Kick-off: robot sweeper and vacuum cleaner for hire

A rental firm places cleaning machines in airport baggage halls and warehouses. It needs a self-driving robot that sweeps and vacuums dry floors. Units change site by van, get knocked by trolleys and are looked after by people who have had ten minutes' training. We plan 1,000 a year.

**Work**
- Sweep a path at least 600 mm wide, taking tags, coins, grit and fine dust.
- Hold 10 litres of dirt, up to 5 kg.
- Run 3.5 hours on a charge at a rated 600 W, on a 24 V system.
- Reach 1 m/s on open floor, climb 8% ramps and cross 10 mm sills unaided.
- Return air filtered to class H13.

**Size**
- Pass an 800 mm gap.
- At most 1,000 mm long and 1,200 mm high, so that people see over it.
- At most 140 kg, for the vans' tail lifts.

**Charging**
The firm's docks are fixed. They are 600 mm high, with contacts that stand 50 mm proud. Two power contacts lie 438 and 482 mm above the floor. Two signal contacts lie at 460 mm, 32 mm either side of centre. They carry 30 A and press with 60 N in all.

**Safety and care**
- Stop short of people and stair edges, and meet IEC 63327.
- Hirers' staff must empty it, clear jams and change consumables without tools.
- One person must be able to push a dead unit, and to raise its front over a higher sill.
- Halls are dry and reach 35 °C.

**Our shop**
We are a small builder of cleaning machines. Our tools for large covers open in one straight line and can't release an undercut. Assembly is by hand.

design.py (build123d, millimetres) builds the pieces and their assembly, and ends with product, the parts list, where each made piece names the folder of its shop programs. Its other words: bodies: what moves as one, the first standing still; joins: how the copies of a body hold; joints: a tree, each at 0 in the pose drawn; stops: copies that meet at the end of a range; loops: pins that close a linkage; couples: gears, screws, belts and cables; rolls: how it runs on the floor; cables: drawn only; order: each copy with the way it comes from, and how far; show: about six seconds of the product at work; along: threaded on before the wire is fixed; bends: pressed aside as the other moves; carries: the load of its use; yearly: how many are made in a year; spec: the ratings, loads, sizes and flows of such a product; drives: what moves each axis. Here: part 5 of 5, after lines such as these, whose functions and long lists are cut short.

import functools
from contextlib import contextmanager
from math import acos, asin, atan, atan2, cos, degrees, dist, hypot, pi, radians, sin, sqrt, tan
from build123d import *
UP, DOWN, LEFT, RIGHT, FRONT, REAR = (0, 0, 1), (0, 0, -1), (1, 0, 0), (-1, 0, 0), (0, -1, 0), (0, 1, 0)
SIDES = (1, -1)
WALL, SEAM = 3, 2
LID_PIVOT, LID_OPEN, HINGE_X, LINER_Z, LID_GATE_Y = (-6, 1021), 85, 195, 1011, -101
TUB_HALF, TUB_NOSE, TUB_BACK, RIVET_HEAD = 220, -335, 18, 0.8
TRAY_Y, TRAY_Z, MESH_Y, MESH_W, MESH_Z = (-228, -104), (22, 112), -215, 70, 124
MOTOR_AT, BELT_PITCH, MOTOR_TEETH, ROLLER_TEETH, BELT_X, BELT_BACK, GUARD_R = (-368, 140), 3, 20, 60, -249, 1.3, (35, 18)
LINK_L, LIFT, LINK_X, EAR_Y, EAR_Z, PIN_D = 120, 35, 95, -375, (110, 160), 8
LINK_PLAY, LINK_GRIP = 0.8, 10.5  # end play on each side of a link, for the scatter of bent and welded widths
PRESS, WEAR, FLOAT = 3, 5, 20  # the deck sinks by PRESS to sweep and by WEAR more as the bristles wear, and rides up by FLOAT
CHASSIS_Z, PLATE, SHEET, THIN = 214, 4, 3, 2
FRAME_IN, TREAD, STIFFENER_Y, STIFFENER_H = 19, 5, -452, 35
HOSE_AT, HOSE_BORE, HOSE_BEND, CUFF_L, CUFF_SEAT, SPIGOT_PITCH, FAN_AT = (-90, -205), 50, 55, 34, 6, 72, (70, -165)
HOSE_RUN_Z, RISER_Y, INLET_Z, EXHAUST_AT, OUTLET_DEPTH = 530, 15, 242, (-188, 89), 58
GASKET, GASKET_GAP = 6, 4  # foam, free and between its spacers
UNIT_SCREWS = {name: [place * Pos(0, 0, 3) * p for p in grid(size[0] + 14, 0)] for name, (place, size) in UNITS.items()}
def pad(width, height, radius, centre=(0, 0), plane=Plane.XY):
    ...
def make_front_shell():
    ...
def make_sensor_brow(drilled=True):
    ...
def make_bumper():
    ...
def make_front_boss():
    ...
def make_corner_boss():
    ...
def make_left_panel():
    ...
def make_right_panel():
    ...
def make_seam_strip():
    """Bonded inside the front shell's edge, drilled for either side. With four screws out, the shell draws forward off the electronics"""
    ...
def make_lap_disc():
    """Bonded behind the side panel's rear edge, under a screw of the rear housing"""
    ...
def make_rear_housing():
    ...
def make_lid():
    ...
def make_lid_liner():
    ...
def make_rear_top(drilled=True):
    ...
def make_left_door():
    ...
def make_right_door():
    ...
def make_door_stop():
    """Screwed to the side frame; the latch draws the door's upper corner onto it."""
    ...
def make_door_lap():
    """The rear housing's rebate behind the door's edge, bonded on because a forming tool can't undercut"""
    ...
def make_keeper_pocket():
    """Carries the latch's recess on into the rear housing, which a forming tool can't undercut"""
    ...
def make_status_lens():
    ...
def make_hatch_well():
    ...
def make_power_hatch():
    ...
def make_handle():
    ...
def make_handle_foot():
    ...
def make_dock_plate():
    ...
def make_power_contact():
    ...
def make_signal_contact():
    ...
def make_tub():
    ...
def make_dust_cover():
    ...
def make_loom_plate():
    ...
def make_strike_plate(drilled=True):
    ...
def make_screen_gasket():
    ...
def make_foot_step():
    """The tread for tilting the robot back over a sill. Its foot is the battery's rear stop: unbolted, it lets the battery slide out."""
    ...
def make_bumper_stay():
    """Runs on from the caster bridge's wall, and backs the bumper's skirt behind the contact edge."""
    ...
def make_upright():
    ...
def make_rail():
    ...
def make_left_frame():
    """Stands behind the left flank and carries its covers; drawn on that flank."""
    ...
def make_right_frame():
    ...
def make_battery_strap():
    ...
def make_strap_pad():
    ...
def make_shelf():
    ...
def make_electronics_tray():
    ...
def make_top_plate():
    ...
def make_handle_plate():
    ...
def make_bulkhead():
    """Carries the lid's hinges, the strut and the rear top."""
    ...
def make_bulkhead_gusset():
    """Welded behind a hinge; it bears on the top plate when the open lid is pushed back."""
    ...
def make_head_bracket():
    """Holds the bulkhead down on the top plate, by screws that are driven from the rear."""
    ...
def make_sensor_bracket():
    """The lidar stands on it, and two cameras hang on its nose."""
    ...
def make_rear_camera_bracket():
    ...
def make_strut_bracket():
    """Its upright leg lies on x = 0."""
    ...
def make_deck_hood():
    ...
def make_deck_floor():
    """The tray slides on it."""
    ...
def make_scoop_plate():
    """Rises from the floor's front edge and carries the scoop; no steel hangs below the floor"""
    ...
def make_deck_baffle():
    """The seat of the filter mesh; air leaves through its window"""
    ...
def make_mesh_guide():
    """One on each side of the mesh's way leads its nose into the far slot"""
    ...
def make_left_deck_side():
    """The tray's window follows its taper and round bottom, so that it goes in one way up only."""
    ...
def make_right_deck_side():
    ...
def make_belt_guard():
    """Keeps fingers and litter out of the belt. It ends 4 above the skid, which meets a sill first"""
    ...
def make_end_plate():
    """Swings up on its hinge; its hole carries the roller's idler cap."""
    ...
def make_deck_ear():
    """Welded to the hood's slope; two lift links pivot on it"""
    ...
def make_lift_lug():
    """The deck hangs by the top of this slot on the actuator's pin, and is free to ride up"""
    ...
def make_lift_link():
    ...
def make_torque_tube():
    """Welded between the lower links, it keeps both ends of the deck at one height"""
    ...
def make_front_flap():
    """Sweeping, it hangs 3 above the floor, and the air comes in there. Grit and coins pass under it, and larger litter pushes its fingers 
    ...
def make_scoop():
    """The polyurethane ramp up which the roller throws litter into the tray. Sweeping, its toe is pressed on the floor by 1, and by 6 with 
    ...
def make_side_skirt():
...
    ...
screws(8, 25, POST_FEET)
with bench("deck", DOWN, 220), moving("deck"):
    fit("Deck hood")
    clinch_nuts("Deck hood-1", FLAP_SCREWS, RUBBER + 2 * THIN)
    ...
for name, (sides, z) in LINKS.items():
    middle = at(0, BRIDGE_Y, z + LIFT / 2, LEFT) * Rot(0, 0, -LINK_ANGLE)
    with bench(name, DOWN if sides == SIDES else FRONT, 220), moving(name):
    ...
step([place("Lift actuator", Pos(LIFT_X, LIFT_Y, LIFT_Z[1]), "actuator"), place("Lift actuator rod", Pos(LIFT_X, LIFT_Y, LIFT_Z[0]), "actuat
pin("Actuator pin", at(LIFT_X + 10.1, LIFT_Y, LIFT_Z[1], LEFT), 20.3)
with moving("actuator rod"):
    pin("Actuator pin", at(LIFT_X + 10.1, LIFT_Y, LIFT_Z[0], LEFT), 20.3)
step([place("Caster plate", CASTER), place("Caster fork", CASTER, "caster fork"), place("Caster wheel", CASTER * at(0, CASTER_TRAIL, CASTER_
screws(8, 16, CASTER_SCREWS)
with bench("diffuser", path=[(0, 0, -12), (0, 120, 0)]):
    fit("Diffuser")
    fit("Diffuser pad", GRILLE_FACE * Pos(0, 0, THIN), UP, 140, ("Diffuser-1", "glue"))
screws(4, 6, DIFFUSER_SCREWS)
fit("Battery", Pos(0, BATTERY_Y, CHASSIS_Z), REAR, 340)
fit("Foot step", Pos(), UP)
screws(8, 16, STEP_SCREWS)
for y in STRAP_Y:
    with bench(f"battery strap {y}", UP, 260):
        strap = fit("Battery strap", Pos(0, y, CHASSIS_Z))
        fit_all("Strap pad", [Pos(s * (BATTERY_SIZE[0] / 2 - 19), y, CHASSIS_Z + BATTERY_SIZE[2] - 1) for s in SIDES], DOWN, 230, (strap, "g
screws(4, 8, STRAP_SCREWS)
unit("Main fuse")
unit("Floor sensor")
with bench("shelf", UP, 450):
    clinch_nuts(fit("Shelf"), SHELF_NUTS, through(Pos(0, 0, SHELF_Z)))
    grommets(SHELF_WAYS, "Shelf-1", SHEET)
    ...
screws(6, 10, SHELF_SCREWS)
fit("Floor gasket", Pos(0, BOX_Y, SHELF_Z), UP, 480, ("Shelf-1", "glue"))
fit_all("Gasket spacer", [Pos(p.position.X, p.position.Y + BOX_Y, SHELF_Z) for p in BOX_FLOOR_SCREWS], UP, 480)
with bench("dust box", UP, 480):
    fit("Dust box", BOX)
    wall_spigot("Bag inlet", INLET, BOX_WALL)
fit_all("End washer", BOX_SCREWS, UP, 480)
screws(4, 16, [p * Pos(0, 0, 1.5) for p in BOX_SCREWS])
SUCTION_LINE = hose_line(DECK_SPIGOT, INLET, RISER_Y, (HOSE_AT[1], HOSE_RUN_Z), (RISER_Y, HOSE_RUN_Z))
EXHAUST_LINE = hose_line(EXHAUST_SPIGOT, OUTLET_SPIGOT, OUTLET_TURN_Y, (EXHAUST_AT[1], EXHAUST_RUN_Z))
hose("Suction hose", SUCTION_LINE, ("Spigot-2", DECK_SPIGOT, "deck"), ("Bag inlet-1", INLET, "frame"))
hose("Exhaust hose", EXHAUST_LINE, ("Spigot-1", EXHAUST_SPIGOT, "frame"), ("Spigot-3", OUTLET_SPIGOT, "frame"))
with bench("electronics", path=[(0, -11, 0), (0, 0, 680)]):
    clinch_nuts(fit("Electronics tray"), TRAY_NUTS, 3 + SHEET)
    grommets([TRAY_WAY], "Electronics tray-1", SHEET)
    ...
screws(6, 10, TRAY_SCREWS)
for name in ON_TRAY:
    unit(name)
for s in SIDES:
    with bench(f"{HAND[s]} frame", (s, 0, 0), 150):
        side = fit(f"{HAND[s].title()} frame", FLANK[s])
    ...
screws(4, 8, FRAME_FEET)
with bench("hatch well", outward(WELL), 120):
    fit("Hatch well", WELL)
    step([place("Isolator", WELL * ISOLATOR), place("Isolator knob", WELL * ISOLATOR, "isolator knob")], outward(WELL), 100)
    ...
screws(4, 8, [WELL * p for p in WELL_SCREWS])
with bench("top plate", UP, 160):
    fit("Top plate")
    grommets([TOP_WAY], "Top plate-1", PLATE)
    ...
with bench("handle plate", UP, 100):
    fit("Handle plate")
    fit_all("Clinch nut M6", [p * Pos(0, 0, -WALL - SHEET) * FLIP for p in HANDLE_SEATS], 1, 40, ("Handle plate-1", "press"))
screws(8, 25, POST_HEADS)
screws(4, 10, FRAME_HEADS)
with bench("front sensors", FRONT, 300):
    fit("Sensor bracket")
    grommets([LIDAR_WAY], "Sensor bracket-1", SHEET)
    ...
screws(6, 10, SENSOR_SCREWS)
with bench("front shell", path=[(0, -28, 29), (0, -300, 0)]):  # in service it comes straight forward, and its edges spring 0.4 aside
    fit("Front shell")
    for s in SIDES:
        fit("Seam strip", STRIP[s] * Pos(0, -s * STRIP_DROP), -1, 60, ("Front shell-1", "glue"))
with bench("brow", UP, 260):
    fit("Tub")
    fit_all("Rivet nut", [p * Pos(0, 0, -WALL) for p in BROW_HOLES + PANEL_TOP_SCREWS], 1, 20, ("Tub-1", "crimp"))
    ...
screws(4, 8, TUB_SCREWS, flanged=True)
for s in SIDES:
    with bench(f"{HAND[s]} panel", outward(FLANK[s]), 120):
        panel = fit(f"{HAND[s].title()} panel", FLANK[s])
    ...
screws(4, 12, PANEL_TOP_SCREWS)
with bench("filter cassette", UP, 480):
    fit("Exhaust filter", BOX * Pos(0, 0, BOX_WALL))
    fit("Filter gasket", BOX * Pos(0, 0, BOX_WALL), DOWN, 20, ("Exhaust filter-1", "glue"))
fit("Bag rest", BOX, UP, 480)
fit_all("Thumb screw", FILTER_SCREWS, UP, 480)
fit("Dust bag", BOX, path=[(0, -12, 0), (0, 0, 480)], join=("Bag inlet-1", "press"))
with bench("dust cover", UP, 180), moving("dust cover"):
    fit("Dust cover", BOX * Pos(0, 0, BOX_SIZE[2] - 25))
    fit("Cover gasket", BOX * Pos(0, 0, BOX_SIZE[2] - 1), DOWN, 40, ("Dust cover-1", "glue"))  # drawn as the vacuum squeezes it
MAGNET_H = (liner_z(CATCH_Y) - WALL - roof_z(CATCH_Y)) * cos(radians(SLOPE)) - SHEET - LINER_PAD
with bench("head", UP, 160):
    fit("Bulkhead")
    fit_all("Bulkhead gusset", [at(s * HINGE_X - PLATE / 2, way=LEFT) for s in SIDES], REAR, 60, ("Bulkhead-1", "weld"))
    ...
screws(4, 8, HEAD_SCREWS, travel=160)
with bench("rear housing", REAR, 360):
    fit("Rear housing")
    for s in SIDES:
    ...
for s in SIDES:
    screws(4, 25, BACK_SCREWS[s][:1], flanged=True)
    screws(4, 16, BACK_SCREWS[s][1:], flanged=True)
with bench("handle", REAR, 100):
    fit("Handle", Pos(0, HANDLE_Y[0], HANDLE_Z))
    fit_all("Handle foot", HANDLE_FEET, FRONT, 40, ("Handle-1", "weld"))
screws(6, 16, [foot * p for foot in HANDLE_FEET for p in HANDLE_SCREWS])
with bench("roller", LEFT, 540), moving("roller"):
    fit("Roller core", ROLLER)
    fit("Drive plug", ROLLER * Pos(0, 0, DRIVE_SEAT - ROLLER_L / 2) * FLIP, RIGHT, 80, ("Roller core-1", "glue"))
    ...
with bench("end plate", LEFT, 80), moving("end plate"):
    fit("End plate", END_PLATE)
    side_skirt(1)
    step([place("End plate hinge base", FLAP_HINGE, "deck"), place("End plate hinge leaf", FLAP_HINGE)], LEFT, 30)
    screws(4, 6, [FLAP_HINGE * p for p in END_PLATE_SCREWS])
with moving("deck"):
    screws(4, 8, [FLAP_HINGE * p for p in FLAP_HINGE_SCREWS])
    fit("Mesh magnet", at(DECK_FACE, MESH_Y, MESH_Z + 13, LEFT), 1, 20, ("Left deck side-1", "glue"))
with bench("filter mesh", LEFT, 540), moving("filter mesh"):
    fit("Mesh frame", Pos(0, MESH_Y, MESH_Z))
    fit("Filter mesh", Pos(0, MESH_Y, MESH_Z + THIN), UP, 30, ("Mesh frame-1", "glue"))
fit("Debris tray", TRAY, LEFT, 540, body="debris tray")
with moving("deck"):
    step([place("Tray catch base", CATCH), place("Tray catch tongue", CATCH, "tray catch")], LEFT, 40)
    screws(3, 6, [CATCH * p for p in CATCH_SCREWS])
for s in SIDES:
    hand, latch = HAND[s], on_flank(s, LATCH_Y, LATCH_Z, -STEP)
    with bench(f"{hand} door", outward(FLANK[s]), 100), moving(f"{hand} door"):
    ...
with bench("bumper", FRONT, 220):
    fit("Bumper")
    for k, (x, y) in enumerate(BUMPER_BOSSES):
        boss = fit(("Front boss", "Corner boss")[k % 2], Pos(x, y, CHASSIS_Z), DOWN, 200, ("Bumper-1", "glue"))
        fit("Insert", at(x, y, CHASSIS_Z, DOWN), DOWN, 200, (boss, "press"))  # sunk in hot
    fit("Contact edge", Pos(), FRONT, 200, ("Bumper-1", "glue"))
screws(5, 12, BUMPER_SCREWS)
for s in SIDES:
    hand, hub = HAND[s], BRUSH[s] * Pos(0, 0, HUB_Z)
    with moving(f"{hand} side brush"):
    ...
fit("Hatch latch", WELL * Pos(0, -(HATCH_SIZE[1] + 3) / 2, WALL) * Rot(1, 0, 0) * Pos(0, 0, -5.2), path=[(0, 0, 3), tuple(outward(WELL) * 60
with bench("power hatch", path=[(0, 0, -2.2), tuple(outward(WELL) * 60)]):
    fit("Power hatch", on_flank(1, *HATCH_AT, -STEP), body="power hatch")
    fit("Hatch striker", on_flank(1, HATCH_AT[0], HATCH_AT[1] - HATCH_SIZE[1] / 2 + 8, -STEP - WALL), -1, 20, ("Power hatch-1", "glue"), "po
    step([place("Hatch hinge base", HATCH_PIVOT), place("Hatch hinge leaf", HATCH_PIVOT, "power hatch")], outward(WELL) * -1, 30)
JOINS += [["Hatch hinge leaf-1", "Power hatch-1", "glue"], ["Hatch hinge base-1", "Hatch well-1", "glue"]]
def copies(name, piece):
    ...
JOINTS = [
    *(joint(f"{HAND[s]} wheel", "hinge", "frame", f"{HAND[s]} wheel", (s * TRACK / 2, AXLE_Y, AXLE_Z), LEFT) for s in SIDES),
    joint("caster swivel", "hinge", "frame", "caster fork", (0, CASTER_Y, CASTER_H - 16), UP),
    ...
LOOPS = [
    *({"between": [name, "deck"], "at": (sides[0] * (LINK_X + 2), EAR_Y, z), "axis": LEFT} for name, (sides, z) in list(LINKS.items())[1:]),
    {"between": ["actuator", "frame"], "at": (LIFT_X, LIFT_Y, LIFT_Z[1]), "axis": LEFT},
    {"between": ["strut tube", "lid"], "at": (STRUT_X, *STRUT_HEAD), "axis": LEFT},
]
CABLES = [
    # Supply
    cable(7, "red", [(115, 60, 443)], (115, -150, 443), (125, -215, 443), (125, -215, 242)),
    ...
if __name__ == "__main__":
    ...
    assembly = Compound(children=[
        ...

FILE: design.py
        *copies("Sensor nut", make_nut(18, 24, 4)),  # Sensor nut
        *copies("Rail", make_rail()),  # Rail
        *copies("Slot nut", make_slot_nut()),  # Slot nut
        *copies("Upright", make_upright()),  # Upright
        *copies("Wide washer M8", stack((24, 0, 2), bore=8.4)),  # Wide washer M8
        *copies("Deck hood", make_deck_hood()),  # Deck hood
        *copies("Deck baffle", make_deck_baffle()),  # Deck baffle
        *copies("Deck floor", make_deck_floor()),  # Deck floor
        *copies("Left deck side", make_left_deck_side()),  # Left deck side
        *copies("Right deck side", make_right_deck_side()),  # Right deck side
        *copies("Deck ear", make_deck_ear()),  # Deck ear
        *copies("Lift lug", make_lift_lug()),  # Lift lug
        *copies("Bearing housing", make_bearing_housing()),  # Bearing housing
        *copies("Bearing inner ring", stack((17.1, 0, 8), bore=12)),  # Bearing inner ring
        *copies("Bearing outer ring", stack((28, 0, 8), bore=17.2)),  # Bearing outer ring
        *copies("Bearing spacer", stack((16, 0, SPACER_L), bore=12.1)),  # Bearing spacer
        *copies("Drive shaft", make_drive_shaft()),  # Drive shaft
        *copies("Roller motor", make_roller_motor()),  # Roller motor
        *copies("Roller motor rotor", make_roller_rotor()),  # Roller motor rotor
        *copies("Roller pulley", make_pulley(ROLLER_TEETH, 12.04, 5.03, hub=4)),  # Roller pulley
        *copies("End washer", stack((16, 0, 1.5), bore=4.3)),  # End washer
        *copies("Motor pulley", make_pulley(MOTOR_TEETH, 8.04, 3.52, flange=3)),  # Motor pulley
        *copies("Roller belt", make_belt()),  # Roller belt
        *copies("Belt guard", make_belt_guard()),  # Belt guard
        *copies("Scoop", make_scoop()),  # Scoop
        *copies("Flap strip", make_flap_strip()),  # Flap strip
        *copies("Side skirt", make_side_skirt()),  # Side skirt
        *copies("Skirt strip", make_skirt_strip()),  # Skirt strip
        *copies("Front flap", make_front_flap()),  # Front flap
        *copies("Spigot", make_spigot()),  # Spigot
        *copies("Lift link", make_lift_link()),  # Lift link
        *copies("Link bush", stack((15, 0, 0.95), (10.06, -PLATE, 0), bore=PIN_D + 0.06)),  # Link bush
        *copies("Clevis pin", make_clevis_pin(10)),  # Clevis pin
        *copies("Link pin", make_clevis_pin(LINK_GRIP)),  # Link pin
        *copies("E-clip", make_e_clip()),  # E-clip
        *copies("Lift actuator", make_actuator()),  # Lift actuator
        *copies("Lift actuator rod", make_actuator_rod()),  # Lift actuator rod
        *copies("Actuator pin", make_clevis_pin(20.3)),  # Actuator pin
        *copies("Battery", make_battery()),  # Battery
        *copies("Foot step", make_foot_step()),  # Foot step
        *copies("Battery strap", make_battery_strap()),  # Battery strap
        *copies("Strap pad", make_strap_pad()),  # Strap pad
        *copies("Main fuse", make_unit("Main fuse")),  # Main fuse
        *copies("Floor sensor", make_unit("Floor sensor")),  # Floor sensor
        *copies("Suction hose", make_hose(SUCTION_LINE)),  # Suction hose
        *copies("Hose cuff", stack((54, 0, CUFF_L), bore=HOSE_BORE - 0.4)),  # Hose cuff
        *copies("Hose clamp", make_hose_clamp()),  # Hose clamp
        *copies("Shelf", make_shelf()),  # Shelf
        *copies("Grommet 3 mm", make_grommet(SHEET)),  # Grommet 3 mm
        *copies("Fan seal", make_fan_seal()),  # Fan seal
        *copies("Fan mount", make_fan_mount()),  # Fan mount
        *copies("Vacuum fan", make_fan()),  # Vacuum fan
        *copies("Fan impeller", make_impeller()),  # Fan impeller
        *copies("Fan box gasket", make_fan_box_gasket()),  # Fan box gasket
        *copies("Gasket spacer", stack((8, 0, GASKET_GAP), bore=4.3)),  # Gasket spacer
        *copies("Fan box", make_fan_box()),  # Fan box
        *copies("Fan box liner", make_fan_box_liner()),  # Fan box liner
        *copies("Sealing grommet", make_sealing_grommet()),  # Sealing grommet
        *copies("Exhaust filter", make_exhaust_filter()),  # Exhaust filter
        *copies("Converter", make_unit("Converter", fins=7)),  # Converter
        *copies("Router", make_unit("Router")),  # Router
        *copies("Speaker", make_unit("Speaker")),  # Speaker
        *copies("Electronics tray", make_electronics_tray()),  # Electronics tray
        *copies("Standoff", stack((4.2, 0, 10), bore=3)),  # Standoff
        *copies("Control board", make_control_board()),  # Control board
        *copies("Power board", make_power_board()),  # Power board
        *copies("Computer", make_unit("Computer", fins=11)),  # Computer
        *copies("Wheel driver", make_unit("Wheel driver", fins=11)),  # Wheel driver
        *copies("Contactor", make_unit("Contactor")),  # Contactor
        *copies("Safety relay", make_unit("Safety relay")),  # Safety relay
        *copies("Left frame", make_left_frame()),  # Left frame
        *copies("Colour camera", make_camera_module()),  # Colour camera
        *copies("Right frame", make_right_frame()),  # Right frame
        *copies("Hatch well", make_hatch_well()),  # Hatch well
        *copies("Isolator", make_isolator()),  # Isolator
        *copies("Isolator knob", make_isolator_knob()),  # Isolator knob
        *copies("Charging socket", stack((24, -24, 0), (32, 0, 4), (30, 4, 18))),  # Charging socket
        *copies("Socket nut", make_nut(24, 28, 4)),  # Socket nut
        *copies("Top plate", make_top_plate()),  # Top plate
        *copies("Rear camera bracket", make_rear_camera_bracket()),  # Rear camera bracket
        *copies("Depth camera", make_depth_camera()),  # Depth camera
        *copies("Handle plate", make_handle_plate()),  # Handle plate
        *copies("Clinch nut M6", stack((8.7, -0.9, 0), (11, 0, 4), bore=6)),  # Clinch nut M6
        *copies("Sensor bracket", make_sensor_bracket()),  # Sensor bracket
        *copies("Lidar", make_lidar()),  # Lidar
        *copies("Spacer", stack((12, 0, 10), bore=4.5)),  # Spacer
        *copies("Bumper", make_bumper()),  # Bumper
        *copies("Front boss", make_front_boss()),  # Front boss
        *copies("Insert", stack((6, -10, 0), bore=5)),  # Insert
        *copies("Corner boss", make_corner_boss()),  # Corner boss
        *copies("Contact edge", make_contact_edge()),  # Contact edge
        *copies("Front shell", make_front_shell()),  # Front shell
        *copies("Seam strip", make_seam_strip()),  # Seam strip
        *copies("Tub", make_tub()),  # Tub
        *copies("Rivet nut", stack((9, -RIVET_HEAD, 0), (6, -10, 0), bore=4)),  # Rivet nut
        *copies("Countersunk screw M4x12", make_countersunk_screw()),  # Countersunk screw M4x12
        *copies("Sensor brow", make_sensor_brow()),  # Sensor brow
        *copies("Strike plate", make_strike_plate()),  # Strike plate
        *copies("Left panel", make_left_panel()),  # Left panel
        *copies("Lap disc", make_lap_disc()),  # Lap disc
        *copies("Long spacer", stack((12, 0, FRAME_IN - WALL), bore=4.5)),  # Long spacer
        *copies("Status lens", make_status_lens()),  # Status lens
        *copies("Light board", make_light_board()),  # Light board
        *copies("Right panel", make_right_panel()),  # Right panel
        *copies("Floor gasket", make_floor_gasket()),  # Floor gasket
        *copies("Dust box", make_dust_box()),  # Dust box
        *copies("Dust bag", make_dust_bag()),  # Dust bag
        *copies("Dust cover", make_dust_cover()),  # Dust cover
        *copies("Cover gasket", make_cover_gasket()),  # Cover gasket
        *copies("Bulkhead", make_bulkhead()),  # Bulkhead
        *copies("Bulkhead gusset", make_bulkhead_gusset()),  # Bulkhead gusset
        *copies("Pillar", make_pillar()),  # Pillar
        *copies("Loom plate", make_loom_plate()),  # Loom plate
        *copies("Rear top", make_rear_top()),  # Rear top
        *copies("Beacon base", stack((19, -18, 0), (68, 0, 4), (44.06, 4, 9), (20, 9, 34))),  # Beacon base
        *copies("Beacon lens", make_beacon_lens()),  # Beacon lens
        *copies("Panel nut", make_nut(19, 22, 3)),  # Panel nut
        *copies("Strut bracket", make_strut_bracket()),  # Strut bracket
        *copies("Lid", make_lid()),  # Lid
        *copies("Screen gasket", make_screen_gasket()),  # Screen gasket
        *copies("Touchscreen", make_touchscreen()),  # Touchscreen
        *copies("Stop disc", stack((60, 0, 1), bore=19.3)),  # Stop disc
        *copies("Stop switch", make_stop_switch()),  # Stop switch
        *copies("Stop button", make_stop_button()),  # Stop button
        *copies("Mode button", stack((19, -28, 0), (25, 0, 1.5), (15, 1.5, 2.2))),  # Mode button
        *copies("Lid liner", make_lid_liner()),  # Lid liner
        *copies("Key switch", make_key_switch()),  # Key switch
        *copies("Lid magnet", extrude(pad(30, 16, 2), MAGNET_H)),  # Lid magnet
        *copies("Lid hinge arm", make_hinge_arm()),  # Lid hinge arm
        *copies("Lid hinge plate", make_hinge_plate()),  # Lid hinge plate
        *copies("Gas strut tube", make_strut_tube()),  # Gas strut tube
        *copies("Gas strut rod", make_strut_rod()),  # Gas strut rod
        *copies("Rear housing", make_rear_housing()),  # Rear housing
        *copies("Keeper pocket", make_keeper_pocket()),  # Keeper pocket
        *copies("Latch keeper", stack((4, -6, 0), (10, 0, 2), (6, 2, 7), (10, 7, 9))),  # Latch keeper
        *copies("Thin nut M4", make_nut(4, 7, 2.2)),  # Thin nut M4
        *copies("Dock plate", make_dock_plate()),  # Dock plate
        *copies("Power contact", make_power_contact()),  # Power contact
        *copies("Contact stud", stack((4, 0, 16))),  # Contact stud
        *copies("Signal contact", make_signal_contact()),  # Signal contact
        *copies("Nut M4", make_nut(4, 7, 3.2)),  # Nut M4
        *copies("Ring terminal", stack((9, 0, 0.8), bore=4.3)),  # Ring terminal
        *copies("Handle", make_handle()),  # Handle
        *copies("Handle foot", make_handle_foot()),  # Handle foot
        *copies("Roller core", make_roller_core()),  # Roller core
        *copies("Drive plug", make_drive_plug()),  # Drive plug
        *copies("Idler plug", make_idler_plug()),  # Idler plug
        *copies("Idler cap", make_idler_cap()),  # Idler cap
        *copies("Roller bristle row", make_bristle_row()),  # Roller bristle row
        *copies("End plate", make_end_plate()),  # End plate
        *copies("End plate hinge base", make_flap_hinge_base()),  # End plate hinge base
        *copies("End plate hinge leaf", make_flap_hinge_leaf()),  # End plate hinge leaf
        *copies("Mesh magnet", stack((12, 0, 4))),  # Mesh magnet
        *copies("Mesh frame", make_mesh_frame()),  # Mesh frame
        *copies("Filter mesh", make_filter_mesh()),  # Filter mesh
        *copies("Debris tray", make_debris_tray()),  # Debris tray
        *copies("Tray catch base", make_catch_base()),  # Tray catch base
        *copies("Tray catch tongue", make_catch_tongue()),  # Tray catch tongue
        *copies("Left door", make_left_door()),  # Left door
        *copies("Door hinge post", make_door_hinge_post()),  # Door hinge post
        *copies("Door hinge leaf", make_door_hinge_leaf()),  # Door hinge leaf
        *copies("Latch base", make_latch_base()),  # Latch base
        *copies("Latch lever", make_latch_lever()),  # Latch lever
        *copies("Brush hub", make_brush_hub()),  # Brush hub
        *copies("Side brush tuft", make_tuft()),  # Side brush tuft
        *copies("Right door", make_right_door()),  # Right door
        *copies("Hatch latch", make_hatch_latch()),  # Hatch latch
        *copies("Power hatch", make_power_hatch()),  # Power hatch
        *copies("Hatch striker", make_hatch_striker()),  # Hatch striker
        *copies("Hatch hinge base", make_hatch_hinge_base()),  # Hatch hinge base
        *copies("Hatch hinge leaf", make_hatch_hinge_leaf()),  # Hatch hinge leaf
        *copies("Bumper stay", make_bumper_stay()),  # Bumper stay
        *copies("Track sensor", make_track_sensor()),  # Track sensor
        *copies("Door switch", make_door_switch()),  # Door switch
        *copies("Door magnet", make_door_magnet()),  # Door magnet
        *copies("Brake release base", make_release_base()),  # Brake release base
        *copies("Brake release knob", make_release_knob()),  # Brake release knob
        *copies("Mesh guide", make_mesh_guide()),  # Mesh guide
        *copies("Scoop plate", make_scoop_plate()),  # Scoop plate
        *copies("Blanking plug", stack((13, 0, 1.5), (10, -THIN, 0), (11.2, -THIN - 1.5, -THIN))),  # Blanking plug
        *copies("Torque tube", make_torque_tube()),  # Torque tube
        *copies("Dock relay", make_unit("Dock relay")),  # Dock relay
        *copies("Bag inlet", make_bag_inlet()),  # Bag inlet
        *copies("Filter gasket", make_filter_gasket()),  # Filter gasket
        *copies("Spigot gasket", make_spigot_gasket()),  # Spigot gasket
        *copies("Exhaust hose", make_hose(EXHAUST_LINE)),  # Exhaust hose
        *copies("Bag rest", make_bag_rest()),  # Bag rest
        *copies("Thumb screw", stack((4, -25, 0), (8, 0, 6), (16, 6, 9.5))),  # Thumb screw
        *copies("Short thumb screw", stack((4, -12, 0), (8, 0, 6), (16, 6, 9.5))),  # Short thumb screw
        *copies("Diffuser", make_diffuser()),  # Diffuser
        *copies("Diffuser pad", make_diffuser_pad()),  # Diffuser pad
        *copies("Door stop", make_door_stop()),  # Door stop
        *copies("Door lap", make_door_lap()),  # Door lap
        *copies("Head bracket", make_head_bracket()),  # Head bracket
        *copies("Flanged screw M4x8", make_flanged_screw(8)),  # Flanged screw M4x8
        *copies("Flanged screw M4x16", make_flanged_screw(16)),  # Flanged screw M4x16
        *copies("Flanged screw M4x25", make_flanged_screw(25)),  # Flanged screw M4x25

        *copies("Screw M8x16", make_screw(8, 16)),  # Screw M8x16
        *copies("Screw M8x75", make_screw(8, 75)),  # Screw M8x75
        *copies("Screw M4x8", make_screw(4, 8)),  # Screw M4x8
        *copies("Screw M8x50", make_screw(8, 50)),  # Screw M8x50
        *copies("Screw M8x25", make_screw(8, 25)),  # Screw M8x25
        *copies("Screw M4x10", make_screw(4, 10)),  # Screw M4x10
        *copies("Screw M4x35", make_screw(4, 35)),  # Screw M4x35
        *copies("Screw M4x12", make_screw(4, 12)),  # Screw M4x12
        *copies("Screw M6x10", make_screw(6, 10)),  # Screw M6x10
        *copies("Screw M3x6", make_screw(3, 6)),  # Screw M3x6
        *copies("Screw M3x16", make_screw(3, 16)),  # Screw M3x16
        *copies("Screw M5x12", make_screw(5, 12)),  # Screw M5x12
        *copies("Tapping screw 2.9x9.5", make_screw(2.9, 9.5)),  # Tapping screw 2.9x9.5
        *copies("Screw M4x16", make_screw(4, 16)),  # Screw M4x16
        *copies("Tapping screw 3.5x13", make_screw(3.5, 13)),  # Tapping screw 3.5x13
        *copies("Screw M4x6", make_screw(4, 6)),  # Screw M4x6
        *copies("Screw M6x16", make_screw(6, 16)),  # Screw M6x16
        *copies("Tapping screw 3.5x9.5", make_screw(3.5, 9.5)),  # Tapping screw 3.5x9.5
        *copies("Screw M3x10", make_screw(3, 10)),  # Screw M3x10
    ])

product = {
    "name": "Autonomous floor sweeper and vacuum robot",
    "yearly": 1000,
    "pieces": PIECES,
    "bodies": BODIES,
    "joins": JOINS,
    "joints": JOINTS,
    "loops": LOOPS,
    "stops": [{"joint": "lid", "at": 0, "between": ["Lid magnet-1", "Strike plate-1"]}, *({"joint": "lid", "at": LID_OPEN, "between": [f"Lid hinge plate-{k}", f"Lid hinge arm-{k}"]} for k in (1, 2)),
              *({"joint": "deck float.slide", "at": end, "between": ["Actuator pin-2", "Lift lug-1"]} for end in (0, FLOAT)), {"joint": "dust cover", "at": 0, "between": ["Cover gasket-1", "Dust box-1"]},
              *({"joint": f"{HAND[s]} door", "at": 0, "between": [f"{HAND[s].title()} door-1", f"Door stop-{k}"]} for k, s in enumerate(SIDES, 1))],
    "couples": [{"follows": "roller motor", "drive": "roller", "between": ["Motor pulley-1", "Roller pulley-1"], "belt": "Roller belt-1"}],
    "bends": [*(["Suction hose-1", other] for other in ("Hose cuff-1", "Hose clamp-1", "Spigot-2")),  # the hose shortens as the deck rises
              *([f"Roller bristle row-{k}", "Left deck side-1"] for k in (4, 5, 6)),  # the lower rows fold over the skid as the roller is drawn out
              *([f"Latch lever-{k}", f"Latch keeper-{k}"] for k in (1, 2))],
    "rolls": {"along": FRONT, "wheels": [["left wheel", "Drive tyre-1"], ["right wheel", "Drive tyre-2"], ["caster wheel", "Caster wheel-1"]]},
    "drives": [
        *({"joint": f"{HAND[s]} wheel", "by": [f"Hub motor stator-{k}", f"Hub motor rotor-{k}"], "rated": 9, "peak": 22, "speed": 690, "brake": True} for k, s in enumerate(SIDES, 1)),
        *({"joint": f"{HAND[s]} side brush", "by": [f"Side brush gearmotor-{k}", f"Side brush shaft-{k}"], "rated": 1.2, "peak": 3, "speed": 720} for k, s in enumerate(SIDES, 1)),
        {"joint": "roller", "by": ["Roller motor-1", "Roller motor rotor-1"], "rated": 1.3, "peak": 3, "speed": 6000},
        {"joint": "deck lift", "by": ["Lift actuator-1", "Lift actuator rod-1"], "rated": 500, "peak": 600, "speed": 10, "brake": True},
        {"joint": "fan", "by": ["Vacuum fan-1", "Fan impeller-1"], "rated": 0.18, "peak": 0.3, "speed": 108000},
    ],
    "cables": CABLES,
    "order": STEPS[0],
    "show": [
        {"move": {"roll": 500, "left side brush": 720, "right side brush": 720, "roller": 1440, "fan": 2880}, "seconds": 2.5, "steady": True},
        {"move": {"left latch": 30}, "seconds": 0.3},
        {"move": {"lid": LID_OPEN, "left door": 90, "power hatch": 90}, "seconds": 1.3},
        {"move": {"deck lift": LIFT, "deck float.slide": 0, "roller": 2160}, "seconds": 0.8},
        {"move": {"deck lift": 0, "tray catch": 90}, "seconds": 0.6},
        {"move": {"debris tray": 300}, "seconds": 0.8},
    ],
    "carries": [{"on": ["Debris tray-1"], "newtons": 25}, {"on": ["Bag rest-1"], "newtons": 30}],
    "spec": {"grams": 120000, "size": [710, 874, 1088], "volts": 24, "watts": 600, "run_hours": 3.5,
             "flows": [{"of": "air", "in": (HOSE_AT[0], MESH_Y, TRAY_Z[1] - 20), "out": (*EXHAUST_AT, CHASSIS_Z + 10)}]},
}
